**Product**
A left, body-powered prosthetic hand, size 7¼, of the voluntary-opening kind. A pull on the harness cable opens it; it closes and holds by itself.

**Who needs it**
- Adults with a small hand size and a below-elbow prosthesis. They want a soft, hand-shaped device that holds without effort and has no battery.
- Prosthetists, who fit, adjust and repair it.

**Use**
- Opening at the fingertips: at least 65 mm.
- Cable travel: the wearer can give 40 mm. Keep the pull as low as that travel allows.
- Pinch set by the prosthetist, from 10 N or less to 25 N or more.
- Safe load at the delivered setting: 0.7 kg.
- If the cable breaks, the hand must keep its hold.
- A new cable must go in without disturbing the pinch setting.

**Strength and life**
- 280 N on the cable, also with the fingers or the thumb blocked.
- On any moving fingertip: 50 N from the side, 100 N pulling it open.
- One million openings.
- Sweat, rain and splashes; no immersion.

**Fits**
- Wrist unit: 50.8 mm round face, ½-20 UNF thread, 16 mm deep.
- Harness: receiver for a 3/16 in (4.76 mm) ball. It pulls along the back of the forearm, and the cable must not chafe the hand's covering.
- Standard size 7¼ cosmetic glove, sold separately and worn over the hand.

**Look and feel**
- Soft to the touch, with five fingers in a relaxed pose.

**Mass**
- At most 350 g without the cosmetic glove.

**Volume and cost**
- 1,000 a year in this size and side, for five years.
- Factory cost at most 350 euros, with tooling spread over those five years.

# The design

Places are given as (x, z) from the middle of the wrist face: x toward the fingers, z toward the back of the hand, y toward the little finger.

## What has to move

**1. Three digits move, two are passive.** If the thumb moved alone, its tip, 69 mm from its pivot, would need about 56° for 65 mm of opening, and the covering would have to fold that far at its root. So index, middle finger and thumb share the opening. The thumb swings 30° and the fingers 29.8°, which leaves about 74 mm clear. Ring and little finger are foam on 2.5 mm soft wire, bent by hand. They need no linkage.

**2. One carrier holds both fingers.** Both fingers do the same job, so they are one moulding on one pivot. That saves a mould and a second linkage, which serves the cost aim.

**3. A link couples thumb and fingers.** It joins an eye above the thumb's pivot to one below the knuckle, so the two turn opposite ways. Gear sectors would do this too. The pivots are 42 mm apart, so 18 N m on a 21 mm radius puts 860 N on a tooth. Even at module 3 and 60 MPa, nylon needs 860/(3 × 0.3 × 60) = 16 mm of face beside the spring. The link needs 3 mm.

## Turning 40 mm of cable into a light pull

**4. The cable lifts the thumb's tail.** A pull toward the wrist opens the fingers only from a lever above the knuckle, where about 5 mm is left under the skin. The closing torque of 1.44 N m would then take 290 N. The thumb's tail reaches 37 mm back from its pivot and has room to rise.

**5. A moving pulley sits on that tail.** The line runs from a fixed post, under the tail's pulley, over a guide pulley and out at the back of the wrist. Tied straight to the tail, it would use about half the travel at twice the pull. With the pulley, full opening takes 33.9 mm. The mean lever is 33.9 mm / 0.524 rad = 64.7 mm.

**6. That lever sets the worst loads.** 280 N × 64.7 mm = 18.1 N m on the thumb. With the fingers blocked shut, the link carries 18.1 N m / 15.6 mm = 1,160 N, and the carrier sees 1,160 N × 11.8 mm = 14 N m. Near full opening these levers are 12.7 and 16.4 mm, so fingers blocked there put about 1,400 N on the link and 23 N m on the carrier.

## A grip that holds by itself

**7. A compression spring closes the hand.** An extension spring of the same wire would see 16 × 362 × 13/(π × 2.6³) = 1,360 MPa of bending in its hooks at the tightest setting. That is too much for a million openings. The chosen spring is squeezed between a drawbar and an anchor. Its shear stress at 362 N is 8 × 362 × 13/(π × 2.6³) × 1.31 = 890 MPa, about half the wire's strength. With each opening it swings by 340 MPa about a mean of 720. Shot-peened, the wire should bear 0 to 700 MPa a million times and 1,200 MPa once, so it can take a swing of 700 × (1,200 − 720)/(1,200 − 350) = 395 MPa there. The wire is stainless 17-7 PH, because sweat can get in and a zinc coat alone wouldn't keep it off carbon steel for long. Its 11 active coils give 78,000 × 2.6⁴/(8 × 13³ × 11) = 18.4 N/mm.

**8. The pinch follows from the levers.** As delivered the spring gives 4.8 mm × 18.4 N/mm = 88 N, at 16.3 mm from the knuckle. Fingers and thumb together resist like a 126 mm lever, so the pinch is 88 × 16.3/126 = 11.4 N on paper. With friction of 0.6 on two faces that holds 13.7 N, twice the weight of 0.7 kg.

**9. One long screw sets it.** An M3 × 65 screw draws the anchor toward the wrist over 9.7 mm. It swivels in a ball seat of the wrist plate, because the spring's line tilts as the hand opens. A sleeve stops the anchor 4.5 mm before the spring could go solid at full opening. The drawbar's flange stands about 2 mm off the frame, so the tips take the spring's force.

## A light palm for a full shoulder pull

**10. Frame, carrier, thumb and drawbar are glass-filled nylon.** Thumb and drawbar are PA6-GF30. Frame and carrier are a partly aromatic nylon with 50% glass, for the loads of blocked fingers. The frame halves come to an estimated 62 g. In aluminium with the same walls they would weigh about 107 g and take the hand past 350 g. Cost agrees: a 15,000 euro mould adds 3 euros to each of 5,000 hands, less than milling these ribbed shapes.

**11. The frame parts in the plane of line, pulleys and link.** The hand is built up in the little finger's half, and the thumb's half closes over the pins' free ends. Both pivots are 5 mm dowels, held at both ends, in flanged bronze bushes. The wires' slots part the front wall, so an arch and a web tie the bosses together behind it.

**12. The wrist end is metal.** A 7 mm aluminium plate takes four M3 screws. A stainless stud is pressed into it and keyed by flats 14 mm apart, so that turning the hand can't loosen it.

## A cable that doesn't chafe and can be renewed

**13. A steel guide carries the line out.** It rises at 28° through the covering, and its lip holds the line 26.9 mm above the wrist's axis; the cuff reaches 25.4 mm. The line is 1.1 mm braided UHMWPE, good for 1,600 N.

**14. A new line is reeved with the frame shut.** Two 7 mm windows lie on the frame's seam, and the thumb's fork is open under its pulley. No screw is touched, so the pinch stays as set.

## A soft outside

**15. A silicone glove covers the hand.** It is about 2.1 mm thick, over rubber pads on the three moving tips, and is tied into a groove at the wrist. If the cable fails, the spring keeps the digits shut.

## Making

- **Injection moulded:** frame halves and carrier (partly aromatic nylon, 50% glass); thumb and drawbar (PA6-GF30). They need draft, cored bosses and even walls; press and running fits are reamed.
- **Turned:** bushes, pulleys and seat washer (bronze); pins (420, hardened and ground); guide, terminal and stud (303); wrist plate (6061, then milled and anodised).
- **Laser cut and reamed:** link. **Sawn brass:** anchor (then milled and tapped), stop sleeve.
- **Coiled:** spring, then hardened, ground at its ends and shot-peened.
- **Moulded soft parts:** NBR pads, foam fingers over their wires, silicone glove.
- **Bought:** dowels, screws, washers, inserts, spliced line, cuff cord.
- One bush serves four places and one 4 × 12 mm pin serves four, which keeps the batches large and the cost down.

## Assembly and service

1. Press the bushes into carrier and thumb; bond on the pads.
2. Pin the pulley into the thumb, and the link to thumb and carrier.
3. Slide the spring onto the drawbar, hold it back, insert the anchor, and pin the drawbar to the carrier.
4. Set the frame's inserts. Screw the passive fingers into the little finger's half. Press in its three pins, then add guide pulley and linkage.
5. Reeve the line and lay in the guide. Close the frame; fit wrist plate and stud.
6. Fit the adjuster and set the pinch.
7. Draw on the glove, hitch the terminal, tie the cuff.

For a new cable, untie the cuff and peel the glove back. The pinch is set from the wrist face with the hand off the arm.

## Check against the brief

One change called for below, a thinner inner glove, is still missing from the model that follows, and it holds up the release.

- **Opening 65 mm:** met, about 74 mm.
- **Cable travel 40 mm:** met, 34.5 mm with the tips squeezed together at the start.
- **Low pull:** missed, and its size is to be tested. The spring asks for 88 × 16.3 × 1.32/65 = 29 N at the start. With the gloves I expect 85 N or more, the main burden on the wearer. The unused 5.5 mm of travel could save 14% of it, but only with a mean lever of 64.7 × 40/34.5 = 75 mm. Two runs on the tail give at most 2 × 37 = 74 mm, and the wrist wall keeps it from growing. So the inner glove must be thinned where it folds and stretches, to save the same 85 × 0.14 = 12 N. Where and how far it can be thinned without tearing has to be worked out on trial gloves.
- **Pinch 10 to 25 N:** the low end is met, 9 N on a 15 mm object near the slack end. The high end isn't shown yet: it is 28 N at the tightest, but friction and the spring's tolerance can take the 3 N to spare. Both have to be measured before release; a stop sleeve 1 mm shorter would add 18.4 × 16.3/126 = 2.4 N.
- **0.7 kg:** met on paper with a factor of two; friction with the cosmetic glove is to be tested.
- **Hold after a cable break; cable renewal:** met.
- **280 N, knocks and snags:** to be tested. The worst case is fingers blocked near full opening. Scaled up from the estimates for the shut hand, the carrier sees 81 × 23/14 = 133 MPa if the index alone is blocked, and the frame 100 × 1,400/1,160 = 121 MPa if its pins tilt. Conditioned PA6-GF30 bears only 110 MPa. The partly aromatic nylon of these pieces keeps about 200 MPa when conditioned, 200/133 = 1.5 times what the carrier sees. Its weld lines hold only about half of that, 100 MPa, which is less than either piece sees. So the moulds' gates must be placed to keep weld lines out of the loaded sections, and this has to be worked out before the moulds are cut. The thumb's stress with its tip blocked, from 18.1 N m on PA6-GF30, has to be calculated as well. Then these cases are to be tested along with the others.
- **One million openings:** to be tested.
- **Sweat and splashes:** to be tested. Cuff and cable exit aren't sealed, so the spring behind them is stainless.
- **Wrist unit and harness ball:** met; 50.8 mm cuff, ½-20 stud 14.3 mm long, 4.76 mm ball.
- **Cosmetic glove and chafing:** the line clears the bare hand; fit and clearance with the cosmetic glove on are to be tested.
- **Soft, five fingers:** met, though the glove's tool leaves fine parting lines to be tumbled off.
- **350 g:** met on estimate. The pieces add up to about 317 g, of which the stronger nylon of frame and carrier costs 11 g. My own aim of 288 g is missed.
- **350 euros:** not costed; pieces, moulds and assembly have to be priced before release. Shared pieces, the one-piece carrier and moulded nylon serve it.

design.py (build123d, millimetres) builds the pieces and their assembly, and ends with product, the parts list, where each made piece names the folder of its shop programs. Its other words: bodies: what moves as one, the first standing still; joins: how the copies of a body hold; joints: a tree, each at 0 in the pose drawn; flexible: thin and springy; stops: copies that meet at the end of a range; loops: pins that close a linkage; couples: gears, screws, belts and cables; followers: pushed along until they touch; springs: their two ends; cables: drawn only; order: each copy with the way it comes from, and how far; show: about six seconds of the product at work; stands: false if it is held, hung or bolted down; mounted: what a wall, door or bench holds; comes_out: pulls right out; slack: loose by nature, but captive; along: threaded on before the wire is fixed; slings: cloth or cord fast to two bodies; part_of: the larger machine; in_place: wound, tied or threaded where it sits; limbs: a latch, tab or flap that bends as part of its piece; yearly: how many are made in a year; spec: the ratings, loads, sizes and flows of such a product; turn: leaves its place by turning; tools: tool points with their payload. Part 1 of 2:

FILE: design.py
"""Soft voluntary-opening prosthetic hand, size 7 1/4, left.

A pull on the cable lifts the thumb's tail, and a link swings index and middle finger the other way.
A spring closes the three digits and holds the pinch. A soft inner glove covers the nylon frame;
the cosmetic glove that is worn over it is sold separately.

Hand coordinates: origin in the middle of the wrist face, x along the stud toward the fingers,
y toward the little finger, z toward the back of the hand. Pairs are (x, z); circles are (x, z, radius).
"""
import cmath
import functools
import math

from build123d import *


PITCH, LIFT = 15, 29.7
DRAFT, RIB_DRAFT, SHELL_DRAFT = 1, 0.6, 3
LEAD_IN, FLOOR_R = 0.3, 0.8

# Inner glove: control points of its skin
WRIST_D, GLOVE_WALL = 50.8, 2.1  # for a 2 in round wrist unit
WRIST = [(-4, 24.5, 0), (2, 25.5, 0), (8, 27, 0), (13, 27, 0.5)]  # x, radius, rise
PALM = [  # x, then (y, z) round the hand, from the thumb side over the back
    (18, [(-24, 14), (-14, 24), (-3, 29), (13, 24.5), (24, 14), (28, 0), (24, -13), (14, -23), (1, -26), (-13, -22), (-23, -13), (-27, 0)]),
    (26, [(-24, 15), (-14, 25), (-1, 29.5), (15, 25), (26, 14), (30, 1), (26, -13), (15, -23), (2, -26), (-12, -21.5), (-23, -12.5), (-27, 1)]),
    (38, [(-27, 19), (-15, 28.5), (2, 31), (18, 27.5), (31, 16), (35, 2), (30, -13), (19, -25), (3, -30), (-13, -27.5), (-25, -16), (-30, 1)]),
    (50, [(-30, 22), (-16, 31), (3, 32), (20, 27.5), (35, 17), (39, 3), (32, -12), (21, -25), (6, -36), (-13, -37.5), (-27, -22.5), (-32, 1)]),
]
FORK = [(61, -31, 23), (61, -16, 31), (61, 4, 30.5), (62, 22, 27), (61, 37, 17), (61, 40, 3),  # where the thumb leaves the palm
        (60, 30, -8), (61, 17, -21), (61, 4, -38), (59, -14, -43), (57, -27, -29), (59, -29, -5)]
WEB = [(66, -27, -14), (74, -11, -18), (73, 8, -23)]
KNUCKLES = [
    [(73, -31, 25), (73, -15, 30.5), (73, 5, 29), (72, 23, 24.5), (70, 39, 15),
     (70, 40, 2), (71, 26, -5), (76, 11, -10), (79, -11, -6), (75, -28, 0)],
    [(85, -32, 24), (85, -13, 28.5), (84, 5, 28), (82, 23, 22), (78, 40, 13),
     (77, 38, -1), (78, 24, -2), (82, 6, -2), (85, -13, 2), (84, -31, 7)],
]
# Points raised or sunk by (row, point): a flat on the back of the wrist, the foot of the cable's hood, the index knuckle
SWELLINGS = {(2, 5): -1.5, (3, 5): -2.5, (3, 6): -0.5, (4, 4): 1.5, (4, 5): -2, (4, 6): -1.5, (5, 5): 0.5, (9, 2): 3.5}
# Digits: x, y, z, width, depth from root to tip
INDEX = [(95, -22.5, 15, 20, 19.5), (103, -22.5, 8.5, 18, 18), (112, -21.5, -0.5, 17.5, 18), (115.5, -21, -4.5, 17, 17.5), (120, -20, -19, 16, 15),
         (122.5, -19.5, -26.5, 15, 14), (122.5, -19, -35, 15, 15), (121.5, -19, -44.5, 15, 14.5), (124, -19, -50.5, 12.5, 9)]
MIDDLE = [(94, -3.5, 14.5, 19, 21), (103, -3, 9, 17.5, 19.5), (114, -2.5, 2, 17, 19), (117, -2.5, -2.5, 16.5, 18), (122, -2.5, -17, 16, 16),
          (126.5, -2.5, -25.5, 15, 15), (126, -2.5, -35, 15, 15), (123.5, -3, -44.5, 15, 18), (126, -3, -49.5, 13, 12.5)]
RING = [(91, 15, 12.5, 18, 21), (100, 16, 8.5, 16.5, 18.5), (112.5, 16.5, 4, 16, 17.5), (116.5, 17, -1, 15.5, 16), (123.5, 17.5, -10, 15, 14.5),
        (130, 17.5, -15.5, 14.5, 12.5), (134.5, 17.5, -23, 14.5, 12.5), (137, 17.5, -30, 14, 12.5), (140.5, 17.5, -34, 11, 9.5)]
LITTLE = [(86, 32.5, 7, 17, 18), (94, 34, 4.5, 15, 15.5), (103, 34.5, 0.5, 14.5, 14.5), (108, 35, -2.5, 14, 14), (112.5, 35, -7, 13.5, 13.5),
          (116, 35, -11, 13, 13), (118.5, 35, -16, 13, 12.5), (120.5, 35, -21, 12.5, 12), (122, 35, -25, 10, 9)]
THUMB = [(70, -11.5, -35.5, 25, 21.5), (79, -10.5, -40.5, 21.5, 17.5), (92, -10.5, -45.5, 20.5, 18.5), (98, -10.5, -47.5, 20.5, 19.5),
         (108, -10.5, -47, 20, 18.5), (115, -10.5, -49, 19, 16), (121, -10.5, -52.5, 15, 9)]
PINCH, PINCH_SLOPE = (117, -47.5), 30  # the plane in which the tips meet
# Skin nearer to that plane than the first size is laid at the second. The tips are moulded 1 mm apart, for the steel
# between them, and the spring presses them together
FINGER_FLAT, THUMB_FLAT = (3, 0.45), (-1, -0.15)
# Inside, the skin is thickened in the fingers' clefts: their back, middle and palm are set in, and a bead lies in each
CLEFT_SET = {1: (-2, 0, -1.5), 0: (-2, 0, 0), 7: (-2, 0, 1.5)}
CLEFT_BEADS, BEAD_R, BEAD_W = [(98.5, -13, 10), (97.5, 6.3, 10), (94, 24.9, 7.5)], 7.5, 6
RIM_W, TIE_W, TIE_T, CUFF_ROUND = 2, 2.4, 1, 0.6
CUFF_W, CUFF_GROOVE = RIM_W + TIE_W, 1.2

# Wrist plate and stud; 1/2-20 UNF for a standard wrist unit
STUD_D, STUD_PITCH, STUD_L, STUD_CHAMFER = 12.7, 1.27, 14.3, 0.8
RELIEF_D, RELIEF_L = 10.8, 2.6
SHANK_D, SHANK_PRESS, HEAD_D, HEAD_AF, HEAD_T, HEAD_SUNK = 13, 0.04, 18, 14, 4.2, 2
STUD_BORE, STUD_BORE_L = 7, 20  # lightens the stud from the inside
PLATE_D, PLATE_T, KEYWAY_L, KEYWAY_R, KEYWAY_PLAY = 46.8, 7, 22, 3.5, 0.1
PLATE_POCKETS, PLATE_POCKET_DEPTH = [(0, 14, 16, 10), (16, 0, 8, 10), (-16, 0, 8, 10)], 5  # place and size; they lighten it between the screws
SCREW_PCD, SCREW_D, SCREW_L, SCREW_GRIP, SCREW_HOLE, SCREW_WELL = 36, 3, 8, 3.6, 3.4, 6
SCREW_ANGLES = (45, 135, 237, 315)  # the third stands clear of the spring, and clocks the plate
SCREW_HEAD_D, SCREW_KEY = 5.5, 2.5  # ISO 4762 M3
WASHER_D, WASHER_BORE, WASHER_T = 7, 3.2, 0.5  # ISO 7089 M3
INSERT_D, INSERT_L, INSERT_HOLE_L = 4, 6, 7

# Linkage; bushes, link and pulleys are bronze on steel pins, greased for life
PARTING = 1.5  # the frame's halves meet in the plane of the cable, pulleys and link
KNUCKLE, THUMB_PIVOT = (70, 21), (55, -18)
SPRING_EYE, FINGER_EYE, THUMB_EYE = (78, 5.5), (65, 5), (50, -3)
TAIL_PULLEY, GUIDE_PULLEY = (18.5, -11.1), (34.5, 16.5)
THUMB_SHUT, THUMB_OPEN = -0.5, 30  # shut, the gloved tips are squeezed together
SHOULDER_PULL, KNOCK, SNAG = 280, 50, 100  # newtons: on the cable; on one fingertip from the side, and pulling it open (estimates)
PIVOT_D, PIVOT_L, PIN_D, PIN_L = 5, 40, 4, 12
KNUCKLE_PIN_Y, THUMB_PIN_Y = -26.2, -23.8
RUN, PRESS, BUSH_PRESS, PIVOT_PRESS, SLIP, END_PLAY = 0.06, 0.02, 0.04, 0.04, 0.2, 0.25
# Turned pins and bushes have a knurl where the nylon grips them: a pin on one end, a bush so far from its flange. Knurls are drawn smooth
PIN_KNURL_L, BUSH_KNURL = 3.5, (0.5, 2)
BUSH_D, BUSH_L, FLANGE_D, FLANGE_T = 7, 4, 9.5, 1
LINK_T, LINK_R, LINK_WAIST = 3, 4, 5
PULLEY_D, PULLEY_W, PULLEY_PITCH_D, CABLE_D, GROOVE_W = 11.5, 3, 10, 1.1, 2

# Finger carrier and thumb
HUB_R, HUB_ROOT, EYE_R, SLOT_W = 5.5, 5, 4.5, 3.3
FORK_Y = (PARTING - PIN_L / 2, PARTING + PIN_L / 2)
INDEX_Y, MIDDLE_Y = (-21.7, -17.5), (FORK_Y[0], -0.4)
CARRIER_PARTING, CARRIER_DEPTH, SLOT_TOP, SLOT_R = -11, 20, 13, 1.2
# The blades seen from the back of the hand: (x, y) along the inner side, then along the outer. They are as wide as the glove's fingers allow.
INDEX_PLAN = ([(40, INDEX_Y[1]), (103, -17.2), (122, -16.6), (150, -16.6)],
              [(40, INDEX_Y[0]), (78.5, INDEX_Y[0]), (87, -26.4), (104, -26.4), (114, -25), (123, -22.6), (150, -20)])
MIDDLE_PLAN = ([(40, FORK_Y[0]), (70, FORK_Y[0]), (103, -7.2), (114, -6.6), (128, -5.5), (150, -5.4)],
               [(40, FORK_Y[1]), (75, FORK_Y[1]), (88, 1.5), (110, 1.5), (128, 0.5), (150, -0.4)])
INDEX_TIP, MIDDLE_TIP, TIP_R = (123.5, -43.5), (126.2, -43.5), 2.5
# The index's root is hollow where the spring and its anchor pass; the middle finger's is one plate from the knuckle to both eyes.
CARRIER_BACK = [(87, 6.3, 16), (*KNUCKLE, 5.6)]
INDEX_BLADE = [*CARRIER_BACK, (64.6, 7.7, -8.5), (*SPRING_EYE, 4.2), (90.5, 0.6, -8.6), (96.5, -13.5, -16), (104.5, -28, -15), (*INDEX_TIP, TIP_R),
               (111.2, -26.5, 15.1), (103.3, -6.5, 15.4)]
MIDDLE_BLADE = [*CARRIER_BACK, (*FINGER_EYE, 4.7), (*SPRING_EYE, 4.6), (90.5, -0.5, -8.3), (98.6, -13, -16), (107.8, -29, -15), (*MIDDLE_TIP, TIP_R),
                (115, -27.5, 15.1), (106.7, -4.7, 15.2)]
# The bridge is a tube that passes the link's moment on to the index; it meets both blades in a fillet all round.
BRIDGE, BRIDGE_R, BRIDGE_EYE = [(74.6, 40), (75, 13.8), (83, 11.7), (87.5, 11.7), (96, 40)], 3, (80.5, 18.4)
BRIDGE_CORE = [(*BRIDGE_EYE, 2.3), (84.5, 17.3, 1.5)]
# y of the floor, and outline: a spot face for the spring pin, and one groove without cross ribs that runs out toward the tip
SPOT_END = (84, -1)  # the spot faces run out square to the blades' edges, and leave no spur against the glove
INDEX_POCKETS = [(INDEX_Y[0], [(*SPRING_EYE, 7.5), (*SPOT_END, 7.5)]),
                 (-22.2, [(*BRIDGE_EYE, 3.4), (85, 14.6, 1.7), (89, -2.8, -16), (99, -10.3, -15), (121, -19, 0.9), (99.5, -9, 16.5), (87, 1.5, 16.5)])]
MIDDLE_POCKETS = [(MIDDLE_Y[1], [(*SPRING_EYE, 6.5), (*SPOT_END, 6.5)]),
                  (-1.7, [(*BRIDGE_EYE, 3.4), (77.3, 16.8, 1.7), (85.8, 13.2, 1.9), (90, -4.4, -16), (102, -9.5, -15), (125, -20, 1), (103, -8.3, 17),
                          (87, 1.5, 16.5)])]
THUMB_Y, THUMB_HUB_Y, THUMB_WEB, TAIL_R = (-13.5, FORK_Y[0]), -15.5, 2.5, 7.7
THUMB_TIP, TENON_R = (110, -47.5), 2.2
# The blade's heel runs back past the hub along the tail's side, and passes the tail's moment on.
THUMB_BLADE = [(*THUMB_PIVOT, 8), (42, -16.5, 4.2), (43.2, -37.7, -16), (75.5, -27.5, 15), (93, -46, 4.5), (100, -54, -4.2), (*THUMB_TIP, TENON_R),
               (100.5, -41, -4.2), (92.5, -45.5, 4.5), (96.5, -13, -28)]
THUMB_POCKETS = [[(60.2, -24.8, 1.3), (67.8, -32.4, 3), (62.6, -21.3, 1.8)], [(74.3, -37.8, 2.6), (80.5, -41, 1.8)], [(86.8, -43.7, 1.8), (95.5, -46.6, 1.7)]]
HEEL_POCKET = [(42, -16.5, 1.8), (46.8, -16, 2.6)]
# The fork is open under its pulley, so that the line's eye passes. A keeper across its corner stands 2 mm off the pulley's rim.
THUMB_KEEPER = (12.1, -17.8, 1.2)
# The tail's lower edge is hollow, and stands clear of the frame's floor while the tips are squeezed together.
THUMB_TAIL = [(*THUMB_PIVOT, HUB_ROOT), (*THUMB_EYE, EYE_R), (38.5, -3, -6.5), (*TAIL_PULLEY, TAIL_R), THUMB_KEEPER, (21, -79.1, -60)]
THUMB_SLOT = [(5, -15.1), (11.6, -15.1), (14.3, -17.8), (14.5, -26), (32, -26), (34, -18.5), (48.5, -20.4), (49.5, -15.5), (52, -13), (64, -13), (65, 10), (4, 10)]
FINGER_PAD_START, THUMB_PAD_START = (104, 4.5), 99

# Closing spring and its adjuster. The spring is squeezed between a drawbar, which the carrier pulls forward, and an anchor, which a long
# screw holds back. The screw swivels in a greased ball seat of the wrist plate; places along it are measured from the ball's middle
SPRING_Y, SWIVEL, SWIVEL_R = -13.4, (0.5, -3.5), 5
SPRING_WIRE, SPRING_OD, SPRING_COILS, SPRING_FREE = 2.6, 15.6, 11, 58  # stainless 17-7 PH, 18.4 N/mm, its ends closed and ground
# As delivered it presses with 88 N, for a pinch of 11 N on paper and 12.5, 14 and 15 N on 10, 20 and 30 mm.
# At its tightest the pinch is 28 N from paper to 30 mm; half a millimetre from its slack end, 9 N on 15 mm.
# The drawbar's flange stands clear of the frame's wrist wall, so that the squeezed tips take the spring's whole force.
SPRING_START, SPRING_L, SPRING_RANGE = 14.5, 53.2, (45.8, 55.5)
DRAWBAR_D, DRAWBAR_W, DRAWBAR_FLANGE_T, DRAWBAR_HUB_L, DRAWBAR_BORE, DRAWBAR_FUNNEL = 9.8, 8, 2.5, 6, 4.2, 7
ANCHOR_L, ANCHOR_W, ANCHOR_H, ANCHOR_WING_T, ANCHOR_STEM_W, ANCHOR_FUNNEL, ANCHOR_PLAY = 10, 16, 5, 2.5, 8.4, 3.6, 0.1
ADJUSTER_PITCH, ADJUSTER_L, ADJUSTER_SEAT = 0.5, 65, 3.2  # its tip stays 4.3 mm off the slot's end, and 5.7 mm inside the anchor at the slackest
SEAT_D, SEAT_T, SEAT_WELL, SEAT_HOLE, SEAT_CONE, SEAT_SLOPE = 6, 1.3, 6.6, 4.7, 118, 8.4  # the seat is drilled midway in the screw's swing
SLEEVE_D, SLEEVE_WALL, SLEEVE_WINDOW = 4, 0.4, 7

# Frame
FRAME_WALL, FRAME_INSET, FRAME_DEPTH = 2.2, GLOVE_WALL + 0.1, 40
FRAME_OUTLINE = [(3, -18.6, 5), (18, -62.9, -40), (48, -26.3, 5), (66, -17.5, 5), (71.7, -3, 5), (71.7, 21.2, 5), (52, -31.3, 60),
                 (31, 17.4, 10), (10, 53.3, -30), (3, 18.3, 5)]
CABLE_POST, PALM_POST, POST_R, PIVOT_POST_R, POST_FLOOR = (50, 19.7), (68.5, -10.5), 4.7, 5.3, 2
CABLE_POST_Y = PARTING - PULLEY_W / 2 - END_PLAY  # the post that the line is hitched to stands past the parting, out to the pulley's side
BLOCK_W, BLOCK_L, RIB_T = 8, 8.6, 2
REAM_STOCK, SEAT_FLOOR = 0.2, 3.2  # a pin's seat is cored small, over a floor that has room for the drill's point
KNUCKLE_NOTCH = [(65, 33, 1), (65, -2, 1), (82, -2, 1), (82, 33, 1)]
THUMB_NOTCH, NOTCH_FLOOR_R = [(52.7, -26, 3.5), (52.7, -38, 3.5), (76, -38, 3.5), (76, -20, 3.5), (68, -20, 3.5)], 3
# Two windows along the seam, through which the line is reeved and renewed with the frame shut: x from, x to, z from, z to.
# One lies over the post and the guide pulley, the other under the thumb's pulley.
LINE_WINDOWS, LINE_WINDOW_W = [(32, 59.5, 24.5, 33), (10.5, 33, -32, -19)], 7

# Cable exit, dorsal. A polished steel guide reaches out through the glove's hood, and the lip of its mouth stands higher than skin and cuff,
# so that a line that is pulled along the forearm touches neither. Places along it are measured inward from the mouth
EXIT, EXIT_SLOPE = (16.5, 28.4), 28
GUIDE_L, GUIDE_D, GUIDE_BORE, GUIDE_FLANGE_D, GUIDE_FLANGE_T, GUIDE_WAIST = 14.5, 4.4, 2.4, 5.5, 1.5, 4
GUIDE_FLARE, GUIDE_FLARE_R, GUIDE_LIP_R = 30, 3.5, 0.3  # both ends are trumpets, which open to this angle
CRADLE, CRADLE_T = 5.5, 3  # a rib of the frame bears the guide's snout
HOOD, HOOD_PLAY = [(3, 0.8), (4.2, 6), (8, 13)], 0.1
# Off the harness, the line lies slack round the wrist, and its terminal hangs on the little finger's side. The harness lifts it
# into line with the forearm, which rises by LEAD_RISE degrees, and only then draws on it
LEAD_HANG, LEAD_SAG, LEAD_RISE = (-6, 26, 16.5), (4, 14.5, 23.8), 3
BALL_D, NECK_D, BALL_REACH = 4.76, 2.4, 10  # 3/16 in ball terminal, for the receiver of a harness cable; the reach is from its eye
BARREL_L, BARREL_CHAMFER, BARREL_EYE, BARREL_FLARE = 6, 0.5, 2.5, 3.3

# Passive fingers: foam on a soft wire, which lies in a slot of the frame's front wall and is screwed to a boss by its eye
WIRE_D, WIRE_BEND, WIRE_HEAD, WIRE_PLAY, WIRE_POST_R = 2.5, 6, (4, 1.2), 0.1, 4.2
RING_EYE, RING_WIRE = (60, 15), [(60, 17, 12), (92, 17, 12), (113, 17, 3.5), (130, 17, -16)]
LITTLE_EYE, LITTLE_WIRE = (57, 4), [(57, 25, 7), (63, 25, 7), (72.5, 34.5, 7), (87, 34.5, 7), (106, 34.5, -1), (114, 34.5, -9)]
WIRE_SLOT_X, WIRE_WINDOW_Y = (69, 82), 14
# The wires' slots part the ulnar half's front wall. So an arch over the ring finger's eye ties the knuckle's boss to the post,
# and a web behind the eye joins all three bosses. Arch and web stand back from the bosses' faces
KNUCKLE_ARCH, ARCH_SET = [(*CABLE_POST, POST_R), (*RING_EYE, -4.9), (*KNUCKLE, 5), (70, 32, 1), (50, 32, 1)], 0.5
ARCH_WELLS = [(12.5, (56, 63.8, 22.4, 32)), (21.2, (55, 64.8, 19.2, 32))]  # they core the arch: y of the floor, then x from, x to, z from, z to

LINK_L = math.dist(FINGER_EYE, THUMB_EYE)
WRIST_SCREWS = [(SCREW_PCD / 2 * math.cos(a), SCREW_PCD / 2 * math.sin(a)) for a in map(math.radians, SCREW_ANGLES)]  # y, z
WIRE_POSTS = [(eye, wire[0][1] + WIRE_D / 2) for eye, wire in ((RING_EYE, RING_WIRE), (LITTLE_EYE, LITTLE_WIRE))]  # place, y of the face
PIN_SEATS = [PIVOT_D - PIVOT_PRESS, PIVOT_D - PIVOT_PRESS, PIN_D - PRESS]  # knuckle, thumb and guide pulley, in the ulnar frame
SPRING_REACH = math.dist(SWIVEL, SPRING_EYE)
SPRING_PIN_STEP = SPRING_Y + DRAWBAR_W / 2 + SLIP
ANCHOR_FRONT, ANCHOR_TIGHT, ANCHOR_SLACK = (SPRING_START + length + ANCHOR_WING_T for length in (SPRING_L, *SPRING_RANGE))
GUIDE_SNOUT = GUIDE_L - GUIDE_WAIST - 2 * GUIDE_FLANGE_T
SLEEVE_START = ADJUSTER_SEAT + SEAT_T
SLEEVE_L = round(ANCHOR_TIGHT - ANCHOR_L - SLEEVE_START, 1)
GRIP = Plane((PINCH[0], 0, PINCH[1]), x_dir=(0, 1, 0), z_dir=Vector(1, 0, 0).rotate(Axis.Y, -PINCH_SLOPE))
EXIT_PLANE = Plane((EXIT[0], PARTING, EXIT[1]), x_dir=(0, 1, 0), z_dir=Vector(-1, 0, 0).rotate(Axis.Y, EXIT_SLOPE))
GLOVE_FRAME = Rot(0, PINCH_SLOPE, 0)  # the glove's own x is square to the pinch
UP = (Align.CENTER, Align.CENTER, Align.MIN)
DOWN = (Align.CENTER, Align.CENTER, Align.MAX)


def polar(radius, angle):
    return radius * math.cos(math.radians(angle)), radius * math.sin(math.radians(angle))


def slope(angle):
    return math.tan(math.radians(angle))


def spot(pair, y):
    return Vector(pair[0], y, pair[1])


def swung(pair, pivot, angle):
    p = complex(*pivot) + (complex(*pair) - complex(*pivot)) * cmath.rect(1, math.radians(angle))
    return p.real, p.imag


def heading(a, b):
    return math.degrees(math.atan2(b[1] - a[1], b[0] - a[0]))


def tangent(a, b):
    """Where a line leaves circle a and meets circle b; a circle of positive radius lies to its left."""
    out = heading(a, b) - 90 - math.degrees(math.asin((b[2] - a[2]) / math.dist(a[:2], b[:2])))
    return [(x + polar(r, out)[0], z + polar(r, out)[1]) for x, z, r in (a, b)]


def belt(circles, y):
    """The outline that runs anticlockwise round a row of circles; a negative radius makes it hollow there."""
    if len(circles) == 1:
        return Wire.make_circle(circles[0][2], Plane.XZ.offset(-y).shift_origin(spot(circles[0], y)))
    runs = [[spot(p, y) for p in tangent(a, b)] for a, b in zip(circles, [*circles[1:], circles[0]])]
    return Wire([edge for (a, b), (c, _) in zip(runs, [*runs[1:], runs[0]]) for edge in (Edge.make_line(a, b), Edge.make_tangent_arc(b, b - a, c))])


def drafted(circles, y0, y1, draft=DRAFT):
    """A prism across the hand that has the circles' outline at y0 and narrows toward y1; a negative draft widens it."""
    less = abs(y1 - y0) * slope(draft)
    return Solid.make_loft([belt(circles, y0), belt([(x, z, r - less) for x, z, r in circles], y1)], ruled=True)


def pocket(circles, y0, y1, draft=DRAFT, radius=FLOOR_R):
    """A drafted prism whose narrow end, the pocket's floor, is rounded."""
    prism = drafted(circles, y0, y1, draft)
    floor = prism.faces().filter_by(Axis.Y).sort_by(SortBy.AREA)[0]
    return prism.fillet(radius, floor.edges())


def corners(x0, x1, z0, z1, r):
    return [(x0 + r, z0 + r, r), (x1 - r, z0 + r, r), (x1 - r, z1 - r, r), (x0 + r, z1 - r, r)]


def across(pair, y, way=1):
    """The place of a round piece whose axis runs across the hand from y."""
    return Pos(spot(pair, y)) * Rot(-90 * way, 0, 0)


def along(x, y, z, way=1):
    """The place of a round piece whose axis runs along the hand from x."""
    return Pos(x, y, z) * Rot(0, 90 * way, 0)


def bore(pair, d, y0, y1):
    return across(pair, min(y0, y1)) * Solid.make_cylinder(d / 2, abs(y1 - y0))


def wedge(outline, y0, y1, z, way):
    """The room of a slide: y0 to y1 wide at height z, and wider in the way that it is drawn."""
    span = lambda h: (h - z) * way * slope(RIB_DRAFT)
    return Solid.make_loft([Wire.make_polygon([(x, y + side * span(h), h) for x, h in outline]) for y, side in ((y0, -1), (y1, 1))], ruled=True)


def doubled(points):
    """A closed row of points, with one more on the curve before each."""
    p = [Vector(c) for c in points]
    return [v for i in range(len(p)) for v in ((9 * (p[i - 1] + p[i]) - p[i - 2] - p[(i + 1) % len(p)]) / 16, p[i])]


def digit_rings(rows, flat=None, count=8, first=-90):
    """Rings of control points along a digit, and its tip; a digit that pinches is flat on its side of the pinch."""
    centres = [Vector(row[:3]) for row in rows]
    ways = [(b - a).normalized() for a, b in zip(centres, centres[1:])]
    ways = [ways[0], *(a + b for a, b in zip(ways, ways[1:-1])), *[centres[-2] - centres[-4]] * 2]
    swell = 3 / (4 + 2 * math.cos(2 * math.pi / count))
    rings = []
    for centre, way, (*_, width, depth) in zip(centres, ways, rows):
        back = Vector(-way.Z, 0, way.X).normalized()
        spots = [polar(swell, first + 360 * k / count) for k in range(count)]
        rings.append([centre + back * (c * depth) + Vector(0, s * width, 0) for c, s in spots])
    rings.append([centres[-1] + ways[-1].normalized() * (rows[-1][4] / 5)])
    if flat:
        reach, level = flat
        for ring in rings[-4:]:
            heights = [(p - GRIP.origin).dot(GRIP.z_dir) for p in ring]
            ring[:] = [p + GRIP.z_dir * (level - h) if h / reach < 1 else p for p, h in zip(ring, heights)]
    return rings


class Cage:
    """A net of quadrilaterals that steers a smooth skin, one bicubic patch to each."""

    def __init__(self):
        self.points, self.quads = [], []

    def ring(self, points):
        self.points += map(Vector, points)
        return list(range(len(self.points) - len(points), len(self.points)))

    def bridge(self, *rings):
        for a, b in zip(rings, rings[1:]):
            if len(b) == 1:
                self.quads += [(a[i - 2], b[0], a[i], a[i - 1]) for i in range(0, len(a), 2)]
            else:
                self.quads += [(a[i - 1], b[i - 1], b[i], a[i]) for i in range(len(a))]

    def solid(self, inset=0.0):
        normals, valence = [Vector() for _ in self.points], [0] * len(self.points)
        for quad in self.quads:
            a, b, c, d = (self.points[k] for k in quad)
            for k in quad:
                normals[k] += (c - a).cross(d - b).normalized()
                valence[k] += 1
        p = [v - n.normalized() * inset for v, n in zip(self.points, normals)]
        inner, near = {}, {}
        for quad in self.quads:
            for i, v in enumerate(quad):
                after, opposite, before = quad[i - 3], quad[i - 2], quad[i - 1]
                inner[quad, v] = (valence[v] * p[v] + 2 * (p[after] + p[before]) + p[opposite]) / (valence[v] + 5)
                for key in (v, (v, after), (v, before)):
                    near.setdefault(key, []).append(inner[quad, v])
        m = {key: sum(spots, Vector()) / len(spots) for key, spots in near.items()}
        faces = []
        for quad in self.quads:
            a, b, c, d = quad
            faces.append(Face.make_bezier_surface([[m[a], m[a, d], m[d, a], m[d]], [m[a, b], inner[quad, a], inner[quad, d], m[d, c]],
                                                   [m[b, a], inner[quad, b], inner[quad, c], m[c, d]], [m[b], m[b, c], m[c, b], m[c]]]))
        return Solid(Shell(faces))


@functools.cache
def hand_form(inset=0.0):
    """The whole hand as one solid, so far inside its skin."""
    cage = Cage()
    wrist = [cage.ring([(x, s, c + rise) for c, s in (polar(radius, 15 * k - 75) for k in range(24))]) for x, radius, rise in WRIST]
    palm = [cage.ring(doubled([(x, y, z) for y, z in row])) for x, row in PALM]
    fork, web = cage.ring(doubled(FORK)), cage.ring(WEB)
    knuckles = [cage.ring(doubled(row)) for row in KNUCKLES]
    for (row, point), rise in SWELLINGS.items():
        cage.points[[*wrist, *palm, fork, *knuckles][row][point]] += Vector(0, 0, rise)
    cage.bridge(*wrist, *palm, fork)
    cage.bridge(wrist[0][::-1], cage.ring([(2 * WRIST[0][0], 0, 0)]))
    cage.bridge([fork[23], *web, *fork[15:23]], *map(cage.ring, digit_rings(THUMB, THUMB_FLAT, 12, -60)))
    roots = []
    for digit in ((INDEX, FINGER_FLAT), (MIDDLE, FINGER_FLAT), (RING,), (LITTLE,)):
        first, *rest = digit_rings(*digit)
        cleft = {1: roots[-1][3], 0: roots[-1][4], 7: roots[-1][5]} if roots else {}
        for i, k in cleft.items():
            cage.points[k] = (cage.points[k] + first[i]) / 2 + Vector(0 if i else 3, 0, 0) + Vector(CLEFT_SET[i]) * (inset > 0)
        roots.append([cleft[i] if i in cleft else cage.ring([point])[0] for i, point in enumerate(first)])
        cage.bridge(roots[-1], *map(cage.ring, rest))
    outline = [*roots[0][:2], *(k for r in roots for k in r[2:4]), *roots[-1][4:6], *(k for r in roots[::-1] for k in r[6:])]
    cage.bridge([*fork[:16], *web[::-1], fork[23]], *knuckles, outline)
    return cage.solid(inset)


def plate_rim(x0, x1):
    """The wrist plate's rim as (x, radius), with the groove that the cuff is tied into."""
    r, root = PLATE_D / 2, PLATE_D / 2 - CUFF_GROOVE
    return [(x0, r), (RIM_W - CUFF_GROOVE / 2, r), (RIM_W + CUFF_GROOVE / 2, root), (CUFF_W, root), (CUFF_W + CUFF_GROOVE, r), (x1, r)]


def cable_hood():
    """The crest on the back of the wrist, which flares from the guide's snout into the skin."""
    with BuildPart() as hood:
        with BuildSketch(Plane.XZ):
            with BuildLine():
                lip, hollow, foot = ((r, -back) for r, back in HOOD)
                ThreePointArc(lip, hollow, foot)
                Polyline(foot, (0, foot[1]), (0, lip[1]), lip)
            make_face()
        revolve(axis=Axis.Z)
    return hood.part


@functools.cache
def glove_outside():
    with BuildPart() as outside:
        add(hand_form())
        split(bisect_by=Plane.YZ.offset(CUFF_W))
        with BuildSketch() as cuff:
            Rectangle(CUFF_W, WRIST_D / 2 - CUFF_GROOVE, align=Align.MIN)
            Rectangle(RIM_W, WRIST_D / 2, align=Align.MIN)
            fillet(cuff.vertices().group_by(Axis.Y)[-1], CUFF_ROUND)
        revolve(axis=Axis.X)
        add(EXIT_PLANE.location * cable_hood())
    return outside.part


def cleft_bead():
    """It keeps the skin at its full thickness where one finger swings past the next."""
    with BuildPart() as bead:
        Cylinder(BEAD_R, BEAD_W, rotation=(90, 0, 0))
        fillet(bead.edges().filter_by(GeomType.CIRCLE), BEAD_W / 3)
    return bead.part


@functools.cache
def glove_inside():
    with BuildPart() as inside:
        add(hand_form(GLOVE_WALL))
        with Locations(*CLEFT_BEADS):
            add(cleft_bead(), mode=Mode.SUBTRACT)
        split(bisect_by=Plane.YZ.offset(PLATE_T))
        with BuildSketch():
            Polygon((PLATE_T, 0), *plate_rim(-1, PLATE_T)[::-1], (-1, 0), align=None)
        revolve(axis=Axis.X)
    return inside.part


def cable_hole():
    """The hood's bore, which closes round the cable guide."""
    with BuildPart(EXIT_PLANE) as hole:
        Cylinder((GUIDE_D + HOOD_PLAY) / 2, GUIDE_L, align=DOWN)
        with Locations((0, 0, HOOD_PLAY - GUIDE_SNOUT)):
            Cylinder(GUIDE_FLANGE_D / 2 + HOOD_PLAY, GUIDE_WAIST, align=DOWN)
    return hole.part


def make_inner_glove():
    with BuildPart() as glove:
        add(GLOVE_FRAME * glove_outside())
        add([GLOVE_FRAME * glove_inside(), GLOVE_FRAME * cable_hole()], mode=Mode.SUBTRACT)
    return glove.part


def make_cuff_tie():
    with BuildPart() as tie:
        with BuildSketch(Plane.XZ):
            with Locations((WRIST_D / 2 - CUFF_GROOVE, 0)):
                RectangleRounded(TIE_T, TIE_W, TIE_T / 4, align=(Align.MIN, Align.MIN))
        revolve(axis=Axis.Z)
    return tie.part


def swivel(angle):
    """A place in the middle of the adjuster's ball seat, with x raised by this angle."""
    return Pos(spot(SWIVEL, SPRING_Y)) * Rot(0, -angle, 0)


def seat_depth(d):
    """How far from the ball's middle the cone that it lies in has this diameter."""
    return SWIVEL_R / polar(1, SEAT_CONE / 2)[1] - d / 2 / slope(SEAT_CONE / 2)


def ball_seat():
    with BuildPart() as seat:
        with BuildSketch():
            Polygon((-PLATE_T, 0), (2 * PLATE_T, 0), (2 * PLATE_T, SEAT_HOLE / 2), *((seat_depth(d), d / 2) for d in (SEAT_HOLE, SEAT_WELL)),
                    (-PLATE_T, SEAT_WELL / 2), align=None)
        revolve(axis=Axis.X)
    return along(0, 0, 0).inverse() * swivel(SEAT_SLOPE) * seat.part


def make_wrist_plate():
    """Its z runs along the stud from the wrist face."""
    with BuildPart() as plate:
        with BuildSketch(Plane.XZ) as section:
            Polygon((SHANK_D / 2, 0), *((r, x) for x, r in plate_rim(0, PLATE_T)), (SHANK_D / 2, PLATE_T), align=None)
            chamfer(section.vertices().group_by(Axis.Y)[0] + section.vertices().group_by(Axis.Y)[-1].sort_by(Axis.X)[-1:], LEAD_IN)
        revolve(axis=Axis.Z)
        with BuildSketch(Plane.XY.offset(PLATE_T)):
            RectangleRounded(KEYWAY_L, HEAD_AF + KEYWAY_PLAY, KEYWAY_R)
        extrude(amount=-HEAD_SUNK, mode=Mode.SUBTRACT)
        chamfer(plate.edges().filter_by(GeomType.CIRCLE).filter_by(lambda e: e.radius > SHANK_D / 3 and abs(e.center().Z - PLATE_T + HEAD_SUNK) < 1e-6), LEAD_IN)
        with BuildSketch(Plane.XY.offset(PLATE_T)):
            for x, y, length, width in PLATE_POCKETS:
                with Locations((x, y)):
                    RectangleRounded(length, width, KEYWAY_R)
        extrude(amount=-PLATE_POCKET_DEPTH, mode=Mode.SUBTRACT)
        with Locations(Plane.XY.reverse()):
            with Locations(*((-z, -y) for y, z in WRIST_SCREWS)):
                CounterBoreHole(SCREW_HOLE / 2, SCREW_WELL / 2, PLATE_T - SCREW_GRIP)
        add(ball_seat(), mode=Mode.SUBTRACT)
    return plate.part


def stud_profile():
    """(radius, z) from the tip to the head's top."""
    r, shank, seat = STUD_D / 2, (SHANK_D + SHANK_PRESS) / 2, PLATE_T - HEAD_SUNK
    return [(r - STUD_CHAMFER, -STUD_L), (r, STUD_CHAMFER - STUD_L), (r, -RELIEF_L), (RELIEF_D / 2, -RELIEF_L), (RELIEF_D / 2, LEAD_IN),
            (shank - LEAD_IN, LEAD_IN), (shank, 3 * LEAD_IN), (shank, seat), (HEAD_D / 2, seat),
            (HEAD_D / 2, seat + HEAD_T - LEAD_IN), (HEAD_D / 2 - LEAD_IN, seat + HEAD_T)]


def make_wrist_stud():
    """1/2-20 UNF. The head's flats key it into the plate, and locate the frame."""
    top = stud_profile()[-1][1]
    with BuildPart() as stud:
        with BuildSketch(Plane.XZ):
            Polygon((0, -STUD_L), *stud_profile(), (STUD_BORE / 2, top), (STUD_BORE / 2, top - STUD_BORE_L),
                    (0, top - STUD_BORE_L - STUD_BORE / 2 * slope(20)), align=None)
        revolve(axis=Axis.Z)
        Box(2 * HEAD_D, HEAD_AF, 4 * STUD_L, mode=Mode.INTERSECT)
    return stud.part


def finger_swing(thumb):
    """The angle of the fingers at an angle of the thumb."""
    eye, arm = swung(THUMB_EYE, THUMB_PIVOT, -thumb), math.dist(KNUCKLE, FINGER_EYE)
    reach = math.dist(KNUCKLE, eye)
    return heading(KNUCKLE, eye) + math.degrees(math.acos((arm**2 + reach**2 - LINK_L**2) / (2 * arm * reach))) - heading(KNUCKLE, FINGER_EYE)


def finger_gap():
    """The room between the two blades, wider toward the palm."""
    def plan(z):
        more = (KNUCKLE[1] - z) * slope(RIB_DRAFT)
        return Wire.make_polygon([*((x, y - more, z) for x, y in INDEX_PLAN[0]), *((x, y + more, z) for x, y in MIDDLE_PLAN[0][::-1])])
    return Solid.make_loft([plan(-70), plan(35)], ruled=True)


def carrier_slides():
    """The room between the fingers, less the bridge, and the link's slot; both draw toward the palm."""
    with BuildPart() as gap:
        add(finger_gap())
        with BuildSketch(Plane.XZ) as bridge:
            Polygon(*BRIDGE, align=None)
            fillet(bridge.vertices().sort_by(Axis.Y)[:-2], BRIDGE_R)
        extrude(amount=WRIST_D, both=True, mode=Mode.SUBTRACT)
        fillet(gap.edges(Select.LAST).filter_by(Axis.Y, reverse=True).sort_by(Axis.Z)[:-4], BRIDGE_R)
    with BuildPart() as slot:
        add(wedge([(57, -55), (77.5, -55), (76.5, SLOT_TOP), (58, SLOT_TOP)], PARTING - SLOT_W / 2, PARTING + SLOT_W / 2, SLOT_TOP, -1))
        fillet(slot.edges().filter_by(Axis.X).group_by(Axis.Z)[-1], SLOT_R)
    return [gap.part, slot.part]


def finger_blade(outline, plan):
    """A blade with this outline, from the carrier's parting to its outer side; its inner side is left for the slide to form."""
    outer = plan[1]
    way = math.copysign(1, outer[0][1] - CARRIER_PARTING)
    with BuildPart() as blade:
        add(drafted(outline, CARRIER_PARTING, CARRIER_PARTING + way * CARRIER_DEPTH, RIB_DRAFT))
        with BuildSketch():
            Polygon(*outer, (outer[-1][0], CARRIER_PARTING - way), (outer[0][0], CARRIER_PARTING - way), align=None)
        extrude(amount=100, both=True, mode=Mode.INTERSECT)
    return blade.part


@functools.cache
def carrier_moulding():
    with BuildPart() as carrier:
        add([finger_blade(INDEX_BLADE, INDEX_PLAN), finger_blade(MIDDLE_BLADE, MIDDLE_PLAN)])
        add(carrier_slides(), mode=Mode.SUBTRACT)
        for way, pockets in ((-1, INDEX_POCKETS), (1, MIDDLE_POCKETS)):
            side = CARRIER_PARTING + way * CARRIER_DEPTH
            add([pocket(outline, side, floor) for floor, outline in pockets], mode=Mode.SUBTRACT)
            add(drafted(BRIDGE_CORE, CARRIER_PARTING, side, -RIB_DRAFT), mode=Mode.SUBTRACT)
    return carrier.part


def make_finger_carrier():
    """Index and middle finger in one piece, with an eye for the spring and a fork for the link."""
    with BuildPart() as carrier:
        add(carrier_moulding())
        add(bore(KNUCKLE, BUSH_D, INDEX_Y[0], FORK_Y[1]), mode=Mode.SUBTRACT)
        add([bore(SPRING_EYE, PIN_D - PRESS, INDEX_Y[0], SPRING_Y), bore(SPRING_EYE, PIVOT_D - PRESS, SPRING_Y, FORK_Y[1])], mode=Mode.SUBTRACT)
        add(bore(FINGER_EYE, PIN_D - PRESS, FORK_Y[0], FORK_Y[1]), mode=Mode.SUBTRACT)
    return carrier.part


def thumb_slide():
    return wedge(THUMB_SLOT, PARTING - SLOT_W / 2, PARTING + SLOT_W / 2, THUMB_PIVOT[1] - BUSH_D / 2, 1)


@functools.cache
def thumb_moulding():
    with BuildPart() as thumb:
        add(drafted(THUMB_BLADE, THUMB_Y[1], THUMB_Y[0]))
        add([pocket(outline, THUMB_Y[1], THUMB_Y[0] + THUMB_WEB) for outline in THUMB_POCKETS], mode=Mode.SUBTRACT)
        add(pocket(HEEL_POCKET, *THUMB_Y), mode=Mode.SUBTRACT)
        add([drafted([(*THUMB_PIVOT, HUB_R)], FORK_Y[0], y) for y in (THUMB_HUB_Y, FORK_Y[1])])
        add(drafted(THUMB_TAIL, *FORK_Y))
        add(thumb_slide(), mode=Mode.SUBTRACT)
    return thumb.part


def make_thumb():
    """Its forked tail carries the moving pulley and the link."""
    with BuildPart() as thumb:
        add(thumb_moulding())
        add(bore(THUMB_PIVOT, BUSH_D, THUMB_HUB_Y, FORK_Y[1]), mode=Mode.SUBTRACT)
        add([bore(eye, PIN_D - PRESS, *FORK_Y) for eye in (THUMB_EYE, TAIL_PULLEY)], mode=Mode.SUBTRACT)
    return thumb.part


def posts(side):
    """Bosses of one frame half: place, radius, y of the free end, diameter and y of the floor of its hole as moulded.
    The first three hold pins, which are pressed to the floor in the ulnar half and slip into the radial one."""
    face = FLANGE_T + END_PLAY
    end = lambda y, length: y + length if side > 0 else y - END_PLAY
    stop = math.dist(swung(TAIL_PULLEY, THUMB_PIVOT, -THUMB_OPEN), GUIDE_PULLEY) - TAIL_R  # the thumb's tail meets this boss
    pivot, pin = (d - REAM_STOCK if side > 0 else d + SLIP for d in (PIVOT_D, PIN_D))
    screw = lambda y: (y, SCREW_HOLE, y + SCREW_GRIP) if side > 0 else (y, INSERT_D, y - INSERT_HOLE_L)
    return [(KNUCKLE, PIVOT_POST_R, FORK_Y[1] + face if side > 0 else INDEX_Y[0] - face, pivot, end(KNUCKLE_PIN_Y, PIVOT_L)),
            (THUMB_PIVOT, PIVOT_POST_R, FORK_Y[1] + face if side > 0 else THUMB_HUB_Y - face, pivot, end(THUMB_PIN_Y, PIVOT_L)),
            (GUIDE_PULLEY, stop - PIN_L / 3 * slope(RIB_DRAFT), PARTING + side * (PULLEY_W / 2 + END_PLAY), pin, end(FORK_Y[0], PIN_L)),
            (CABLE_POST, POST_R, *screw(CABLE_POST_Y)), (PALM_POST, POST_R, *screw(PARTING)),
            *((eye, WIRE_POST_R, y, INSERT_D, y + INSERT_HOLE_L) for eye, y in WIRE_POSTS if side > 0)]


def on_exit(back, up):
    """A place so far inside the cable guide's mouth, and so far above its axis."""
    return swung((EXIT[0] + back, EXIT[1] + up), EXIT, -EXIT_SLOPE)


@functools.cache
def frame_outside(side):
    """One half of the palm as a solid: side -1 is the thumb's, 1 the little finger's."""
    with BuildPart() as outside:
        add(drafted(FRAME_OUTLINE, PARTING, side * FRAME_DEPTH, SHELL_DRAFT))
        split(bisect_by=Plane.YZ.offset(PLATE_T))
        add(hand_form(FRAME_INSET), mode=Mode.INTERSECT)
        if side > 0:
            add(drafted([(*CABLE_POST, POST_R)], CABLE_POST_Y, PARTING, -RIB_DRAFT))
    return outside.part


@functools.cache
def frame_room(side):
    """The room in one half, less its bosses and ribs."""
    wall, rib = side * (FRAME_DEPTH + 1), RIB_T / 2
    standing = lambda circles, y: drafted(circles, y, wall, -RIB_DRAFT)
    inner = [(x, z, r - FRAME_WALL) for x, z, r in FRAME_OUTLINE]
    with BuildPart() as room:
        add(drafted(inner, PARTING - side, side * FRAME_DEPTH, SHELL_DRAFT))
        add(hand_form(FRAME_INSET + FRAME_WALL), mode=Mode.INTERSECT)
        solids = [standing(corners(-10, PLATE_T + FRAME_WALL, -40, 40, 1), PARTING - 2 * side)]
        solids += [standing([(*at, r)], y) for at, r, y, *_ in posts(side)]
        solids += [standing(corners(0, PLATE_T + BLOCK_L, z - BLOCK_W / 2, z + BLOCK_W / 2, 1), y - side * BLOCK_W / 2) for y, z in WRIST_SCREWS if y * side > 0]
        # The rib from the guide pulley's boss to the post is a cheek, which keeps a slack line in the pulley's plane.
        solids += [standing([(*GUIDE_PULLEY, rib), (*CABLE_POST, rib)], posts(side)[2][2])]
        solids += [standing([(x, z, rib), (x, z + 14, rib)], PARTING + side * (LINE_WINDOW_W + 1) / 2) for x, z in (GUIDE_PULLEY, CABLE_POST)]
        solids += [standing([(*on_exit(back, up), width / 2) for up in (-3, 8)], PARTING)
                   for back, width in ((CRADLE, CRADLE_T), (GUIDE_L - GUIDE_FLANGE_T - GUIDE_WAIST / 2, GUIDE_WAIST - 2 * SLIP))]
        if side > 0:
            web = [(*at, WIRE_POST_R - ARCH_SET) for at in (CABLE_POST, RING_EYE, KNUCKLE)]
            solids += [standing(KNUCKLE_ARCH, posts(side)[0][2] + ARCH_SET), standing(web, WIRE_POSTS[0][1] + ARCH_SET)]
        add(solids, mode=Mode.SUBTRACT)
    return room.part


def frame_notches(side):
    """Openings and holes that start at the parting."""
    notches = [drafted(KNUCKLE_NOTCH, PARTING - side, posts(side)[0][2], RIB_DRAFT)]
    notches += [bore(at, d, y - side, floor) for at, _, y, d, floor in posts(side)]
    mouth = LEAD_IN + (side > 0) * REAM_STOCK / 2
    notches += [across(at, y - side, side) * Solid.make_cone(d / 2 + mouth + 1, d / 2, mouth + 1) for at, _, y, d, _ in posts(side)[:3]]
    notches += [drafted(corners(*window, 1), PARTING - side, PARTING + side * LINE_WINDOW_W / 2, SHELL_DRAFT) for window in LINE_WINDOWS]
    flange, waist, r = GUIDE_FLANGE_D / 2 + SLIP, GUIDE_SNOUT + GUIDE_FLANGE_T + SLIP, 0.5
    for start, low in ((0, 0), (GUIDE_SNOUT - 2 * SLIP, -2 * flange)):
        opening = [(*on_exit(back, up), r) for back, up in ((start + r, low + r), (waist - r, low + r), (waist - r, 8), (start + r, 8))]
        notches.append(drafted(opening, PARTING - side, PARTING + side * flange))
    notches += [Solid.make_cylinder((GUIDE_D + SLIP) / 2, GUIDE_L, EXIT_PLANE.offset(-GUIDE_L)),
                Solid.make_cylinder(flange, GUIDE_FLANGE_T + 2 * SLIP, EXIT_PLANE.offset(-GUIDE_L - SLIP))]
    if side < 0:
        notches.append(pocket(THUMB_NOTCH, PARTING - side, THUMB_Y[0] - 1, RIB_DRAFT, NOTCH_FLOOR_R))
    else:
        half, ring, little = WIRE_D / 2 + WIRE_PLAY, RING_WIRE[1], LITTLE_WIRE[2]
        slots = [(z - half, z + half, y + half) for _, y, z in (ring, little)] + [(little[2], ring[2], WIRE_WINDOW_Y)]
        notches += [drafted(corners(*WIRE_SLOT_X, z0, z1, 1), y, PARTING - side, -RIB_DRAFT) for z0, z1, y in slots]
    return notches


def frame_wells(side):
    """Wells that core the bosses from the outside; on the little finger's side two of them take the screws' heads."""
    wells = []
    for k, (at, r, _, d, floor) in list(enumerate(posts(side)))[side < 0 and 2:]:
        thick = SEAT_FLOOR if side > 0 and k < len(PIN_SEATS) else POST_FLOOR
        wells.append(drafted([(*at, SCREW_WELL / 2)], floor, side * FRAME_DEPTH, -RIB_DRAFT) if d == SCREW_HOLE else
                     pocket([(*at, r - POST_FLOOR)], floor + side * thick, side * FRAME_DEPTH, -RIB_DRAFT))
    for y, z in WRIST_SCREWS:
        if y * side > 0:
            outline = corners(PLATE_T + FRAME_WALL, PLATE_T + BLOCK_L - FRAME_WALL, z - BLOCK_W / 4, z + BLOCK_W / 4, 1)
            wells.append(pocket(outline, y + side * BLOCK_W / 2, side * FRAME_DEPTH, -DRAFT))
    if side > 0:
        wells += [pocket(corners(*well, 1.5), floor, FRAME_DEPTH, -RIB_DRAFT) for floor, well in ARCH_WELLS]
    return wells


def frame_sockets(side):
    """Holes in the wrist end: for the inserts, the stud's head and the adjuster."""
    with BuildPart() as sockets:
        with BuildSketch(Plane.YZ.offset(PLATE_T - 1)):
            Circle(HEAD_D / 2 + SLIP)
            Rectangle(HEAD_AF + 2 * SLIP, 2 * HEAD_D, mode=Mode.INTERSECT)
            if side < 0:
                with Locations((SPRING_Y, SWIVEL[1] + PLATE_T * slope(SEAT_SLOPE))):
                    Circle(SLEEVE_WINDOW / 2)
        extrude(amount=FRAME_WALL + 1.7)
        with BuildSketch(Plane.YZ.offset(PLATE_T - 1)):
            with Locations(*(at for at in WRIST_SCREWS if at[0] * side > 0)):
                Circle(INSERT_D / 2)
        extrude(amount=INSERT_HOLE_L + 1)
    return sockets.part.solids()


@functools.cache
def frame_moulding(side):
    with BuildPart() as half:
        add(frame_outside(side))
        add(frame_room(side), mode=Mode.SUBTRACT)
        add(frame_notches(side), mode=Mode.SUBTRACT)
        add([*frame_wells(side), *frame_sockets(side)], mode=Mode.SUBTRACT)
    return half.part

def make_radial_frame():
    """The thumb's side of the palm: it closes over the pins' free ends."""
    return frame_moulding(-1)


def make_ulnar_frame():
    """The little finger's side of the palm, on which the hand is built up: it holds the pins and the passive fingers' wires."""
    with BuildPart() as half:
        add(frame_moulding(1))
        add([bore(at, d, y, floor) for (at, _, y, _, floor), d in zip(posts(1), PIN_SEATS)], mode=Mode.SUBTRACT)
    return half.part


def make_pivot_bush():
    with BuildPart() as bush:
        Cylinder(FLANGE_D / 2, FLANGE_T, align=DOWN)
        Cylinder((BUSH_D + BUSH_PRESS) / 2, BUSH_L, align=UP)
        Hole((PIVOT_D + RUN) / 2)
        chamfer(bush.edges().group_by(Axis.Z)[-1].sort_by(SortBy.RADIUS)[-1], LEAD_IN)
        chamfer(bush.edges().group_by(Axis.Z)[0].sort_by(SortBy.RADIUS)[0], LEAD_IN)
    return bush.part


def link_outline():
    """Two eyes, and the two hollow arcs of the waist between them."""
    half = LINK_L / 2
    hollow = (half**2 + (LINK_WAIST / 2) ** 2 - LINK_R**2) / (2 * LINK_R - LINK_WAIST)
    centre, share = LINK_WAIST / 2 + hollow, LINK_R / (LINK_R + hollow)
    return half * (1 - share), centre * share, centre


def make_link():
    x, y, _ = link_outline()
    with BuildPart() as link:
        with BuildSketch():
            with BuildLine():
                for side in (-1, 1):
                    ThreePointArc((side * x, y), (side * (LINK_L / 2 + LINK_R), 0), (side * x, -y))
                    ThreePointArc((-x, side * y), (0, side * LINK_WAIST / 2), (x, side * y))
            make_face()
        extrude(amount=LINK_T / 2, both=True)
        with GridLocations(LINK_L, 0, 2, 1):
            Hole((PIN_D + RUN) / 2)
    return link.part


def make_pulley():
    root = (PULLEY_PITCH_D - CABLE_D + GROOVE_W) / 2
    with BuildPart() as pulley:
        with BuildSketch(Plane.XZ):
            Rectangle(PULLEY_D / 2, PULLEY_W, align=(Align.MIN, Align.CENTER))
            with Locations((root + GROOVE_W / 2, 0)):
                SlotCenterToCenter(GROOVE_W, GROOVE_W, mode=Mode.SUBTRACT)
        revolve(axis=Axis.Z)
        Hole((PIN_D + RUN) / 2)
    return pulley.part


def make_spring_pin():
    """Hardened, and ground where the drawbar turns on it; its shoulder keeps the drawbar in line, and its thick end is knurled."""
    with BuildPart() as pin:
        Cylinder(PIN_D / 2, SPRING_PIN_STEP - INDEX_Y[0], align=UP)
        with Locations((0, 0, SPRING_PIN_STEP - INDEX_Y[0])):
            Cylinder(PIVOT_D / 2, MIDDLE_Y[1] - SPRING_PIN_STEP, align=UP)
        ends = pin.edges().filter_by(GeomType.CIRCLE).group_by(Axis.Z)
        chamfer(ends[0] + ends[-1], LEAD_IN)
    return pin.part


def make_closing_spring():
    with BuildPart() as spring:
        Cylinder(SPRING_OD / 2, SPRING_L, align=UP)
        Hole(SPRING_OD / 2 - SPRING_WIRE)
    return spring.part


@functools.cache
def drawbar_moulding():
    """Its origin is in the eye. The anchor slides in its slot, whose front end keeps the spring captive while the screw is out."""
    seat, r = SPRING_START - SPRING_REACH, DRAWBAR_D / 2
    back, front, half = seat - DRAWBAR_FLANGE_T, ANCHOR_SLACK - SPRING_REACH, ANCHOR_H / 2 + ANCHOR_PLAY
    both_ways = lambda outline, draft: [drafted(outline, 0, side * SPRING_OD, draft) for side in (-1, 1)]
    with BuildPart() as flange:
        add(both_ways(corners(back, seat, -SPRING_OD, SPRING_OD, 1), RIB_DRAFT))
        Cylinder(SPRING_OD / 2, 2 * SPRING_REACH, rotation=(0, 90, 0), mode=Mode.INTERSECT)
    with BuildPart() as bar:
        with BuildSketch():
            with Locations((seat / 2, 0)):
                SlotCenterToCenter(-seat, DRAWBAR_D)
            with Locations((seat - 1, 0)):
                Rectangle(SPRING_REACH, r, align=Align.MIN, mode=Mode.INTERSECT)
        revolve(axis=Axis.X)
        Box(2 * SPRING_REACH, DRAWBAR_W, 2 * DRAWBAR_D, mode=Mode.INTERSECT)
        add(flange.part)
        add(both_ways(corners(back + DRAWBAR_HUB_L, front, -half, half, ANCHOR_PLAY), -RIB_DRAFT), mode=Mode.SUBTRACT)
    return bar.part


def make_drawbar():
    with BuildPart() as bar:
        add(drawbar_moulding())
        add(bore((0, 0), PIN_D + RUN, -DRAWBAR_W, DRAWBAR_W), mode=Mode.SUBTRACT)
        with Locations(along(SPRING_START - DRAWBAR_FLANGE_T - SPRING_REACH, 0, 0, -1)):
            CounterSinkHole(DRAWBAR_BORE / 2, DRAWBAR_FUNNEL / 2, DRAWBAR_HUB_L + 1, 90)
    return bar.part


def make_spring_anchor():
    """A T-nut, with its origin on its front face: its wings bear on the spring, and its stem lies inside the coils."""
    with BuildPart() as anchor:
        with BuildSketch():
            Rectangle(ANCHOR_WING_T, ANCHOR_W, align=(Align.MAX, Align.CENTER))
            Rectangle(ANCHOR_L, ANCHOR_STEM_W, align=(Align.MAX, Align.CENTER))
        extrude(amount=ANCHOR_H / 2, both=True)
        with Locations(along(-ANCHOR_L, 0, 0, -1)):
            CounterSinkHole(SCREW_D / 2, ANCHOR_FUNNEL / 2, counter_sink_angle=90)
    return anchor.part


def make_seat_washer():
    """It lies under the adjuster's head."""
    with BuildPart() as washer:
        with Locations((0, 0, ADJUSTER_SEAT)):
            Cylinder(SEAT_D / 2, SEAT_T, align=UP)
        Sphere(SWIVEL_R, mode=Mode.INTERSECT)
        Hole(WASHER_BORE / 2, SWIVEL_R)
    return washer.part


def make_stop_sleeve():
    """The anchor meets it at the strongest pinch, so that the spring can't be set to go solid."""
    with BuildPart() as sleeve:
        Cylinder(SLEEVE_D / 2, SLEEVE_L, align=UP)
        Hole(SLEEVE_D / 2 - SLEEVE_WALL)
    return sleeve.part


def trumpet():
    """(radius, depth) in one end of the guide's bore: where the lip leaves the face, where it meets the flare, and where that meets the bore."""
    cos, sin = polar(1, GUIDE_FLARE)
    radius, depth = GUIDE_BORE / 2 + GUIDE_FLARE_R * (1 - cos), GUIDE_LIP_R * (1 - sin)
    return [(radius + GUIDE_LIP_R * cos, 0), (radius, depth), (GUIDE_BORE / 2, depth + GUIDE_FLARE_R * sin)]


def make_cable_guide():
    """A snout on a spool, which the frame's halves trap by its waist; its mouth is at z = 0."""
    with BuildPart() as guide:
        Cylinder(GUIDE_D / 2, GUIDE_L, align=DOWN)
        with Locations((0, 0, -GUIDE_SNOUT), (0, 0, GUIDE_FLANGE_T - GUIDE_L)):
            Cylinder(GUIDE_FLANGE_D / 2, GUIDE_FLANGE_T, align=DOWN)
        with BuildSketch(Plane.XZ):
            with BuildLine():
                ends = [[(r, face + way * depth) for r, depth in trumpet()] for face, way in ((0, -1), (-GUIDE_L, 1))]
                for lip, flare, throat in ends:
                    arc = TangentArc(lip, flare, tangent=(-1, 0))
                    TangentArc(flare, throat, tangent=arc % 1)
                Line(ends[0][2], ends[1][2])
                Polyline(ends[0][0], (0, 0), (0, -GUIDE_L), ends[1][0])
            make_face()
        revolve(axis=Axis.Z, mode=Mode.SUBTRACT)
    return guide.part


def make_ball_terminal():
    """The harness's receiver closes round its neck; the line's spliced eye is hitched through the cross hole at its origin."""
    with BuildPart() as terminal:
        Cylinder(BALL_D / 2, BARREL_L)
        chamfer(terminal.edges().filter_by(GeomType.CIRCLE), BARREL_CHAMFER)
        Cylinder(NECK_D / 2, BALL_REACH, align=UP)
        with Locations((0, 0, BALL_REACH)):
            Sphere(BALL_D / 2)
        with Locations(*(across((0, 0), side * BALL_D / 2, side) for side in (-1, 1))):
            CounterSinkHole(BARREL_EYE / 2, BARREL_FLARE / 2, counter_sink_angle=90)
    return terminal.part


def digit_form(rows, *words):
    """What fills one digit of the glove."""
    cage = Cage()
    rings = [cage.ring(ring) for ring in digit_rings(rows, *words)]
    cage.bridge(*rings)
    cage.bridge(rings[0][::-1], cage.ring([Vector(rows[0][:3]) + Vector(-8, 0, 1)]))
    return cage.solid(FRAME_INSET)


def pad_form(rows):
    if rows is THUMB:
        return digit_form(THUMB, THUMB_FLAT, 12, -60).split(Plane.YZ.offset(THUMB_PAD_START))
    return digit_form(rows, FINGER_FLAT).split(Plane(spot(FINGER_PAD_START, 0), z_dir=GRIP.y_dir), Keep.BOTTOM)
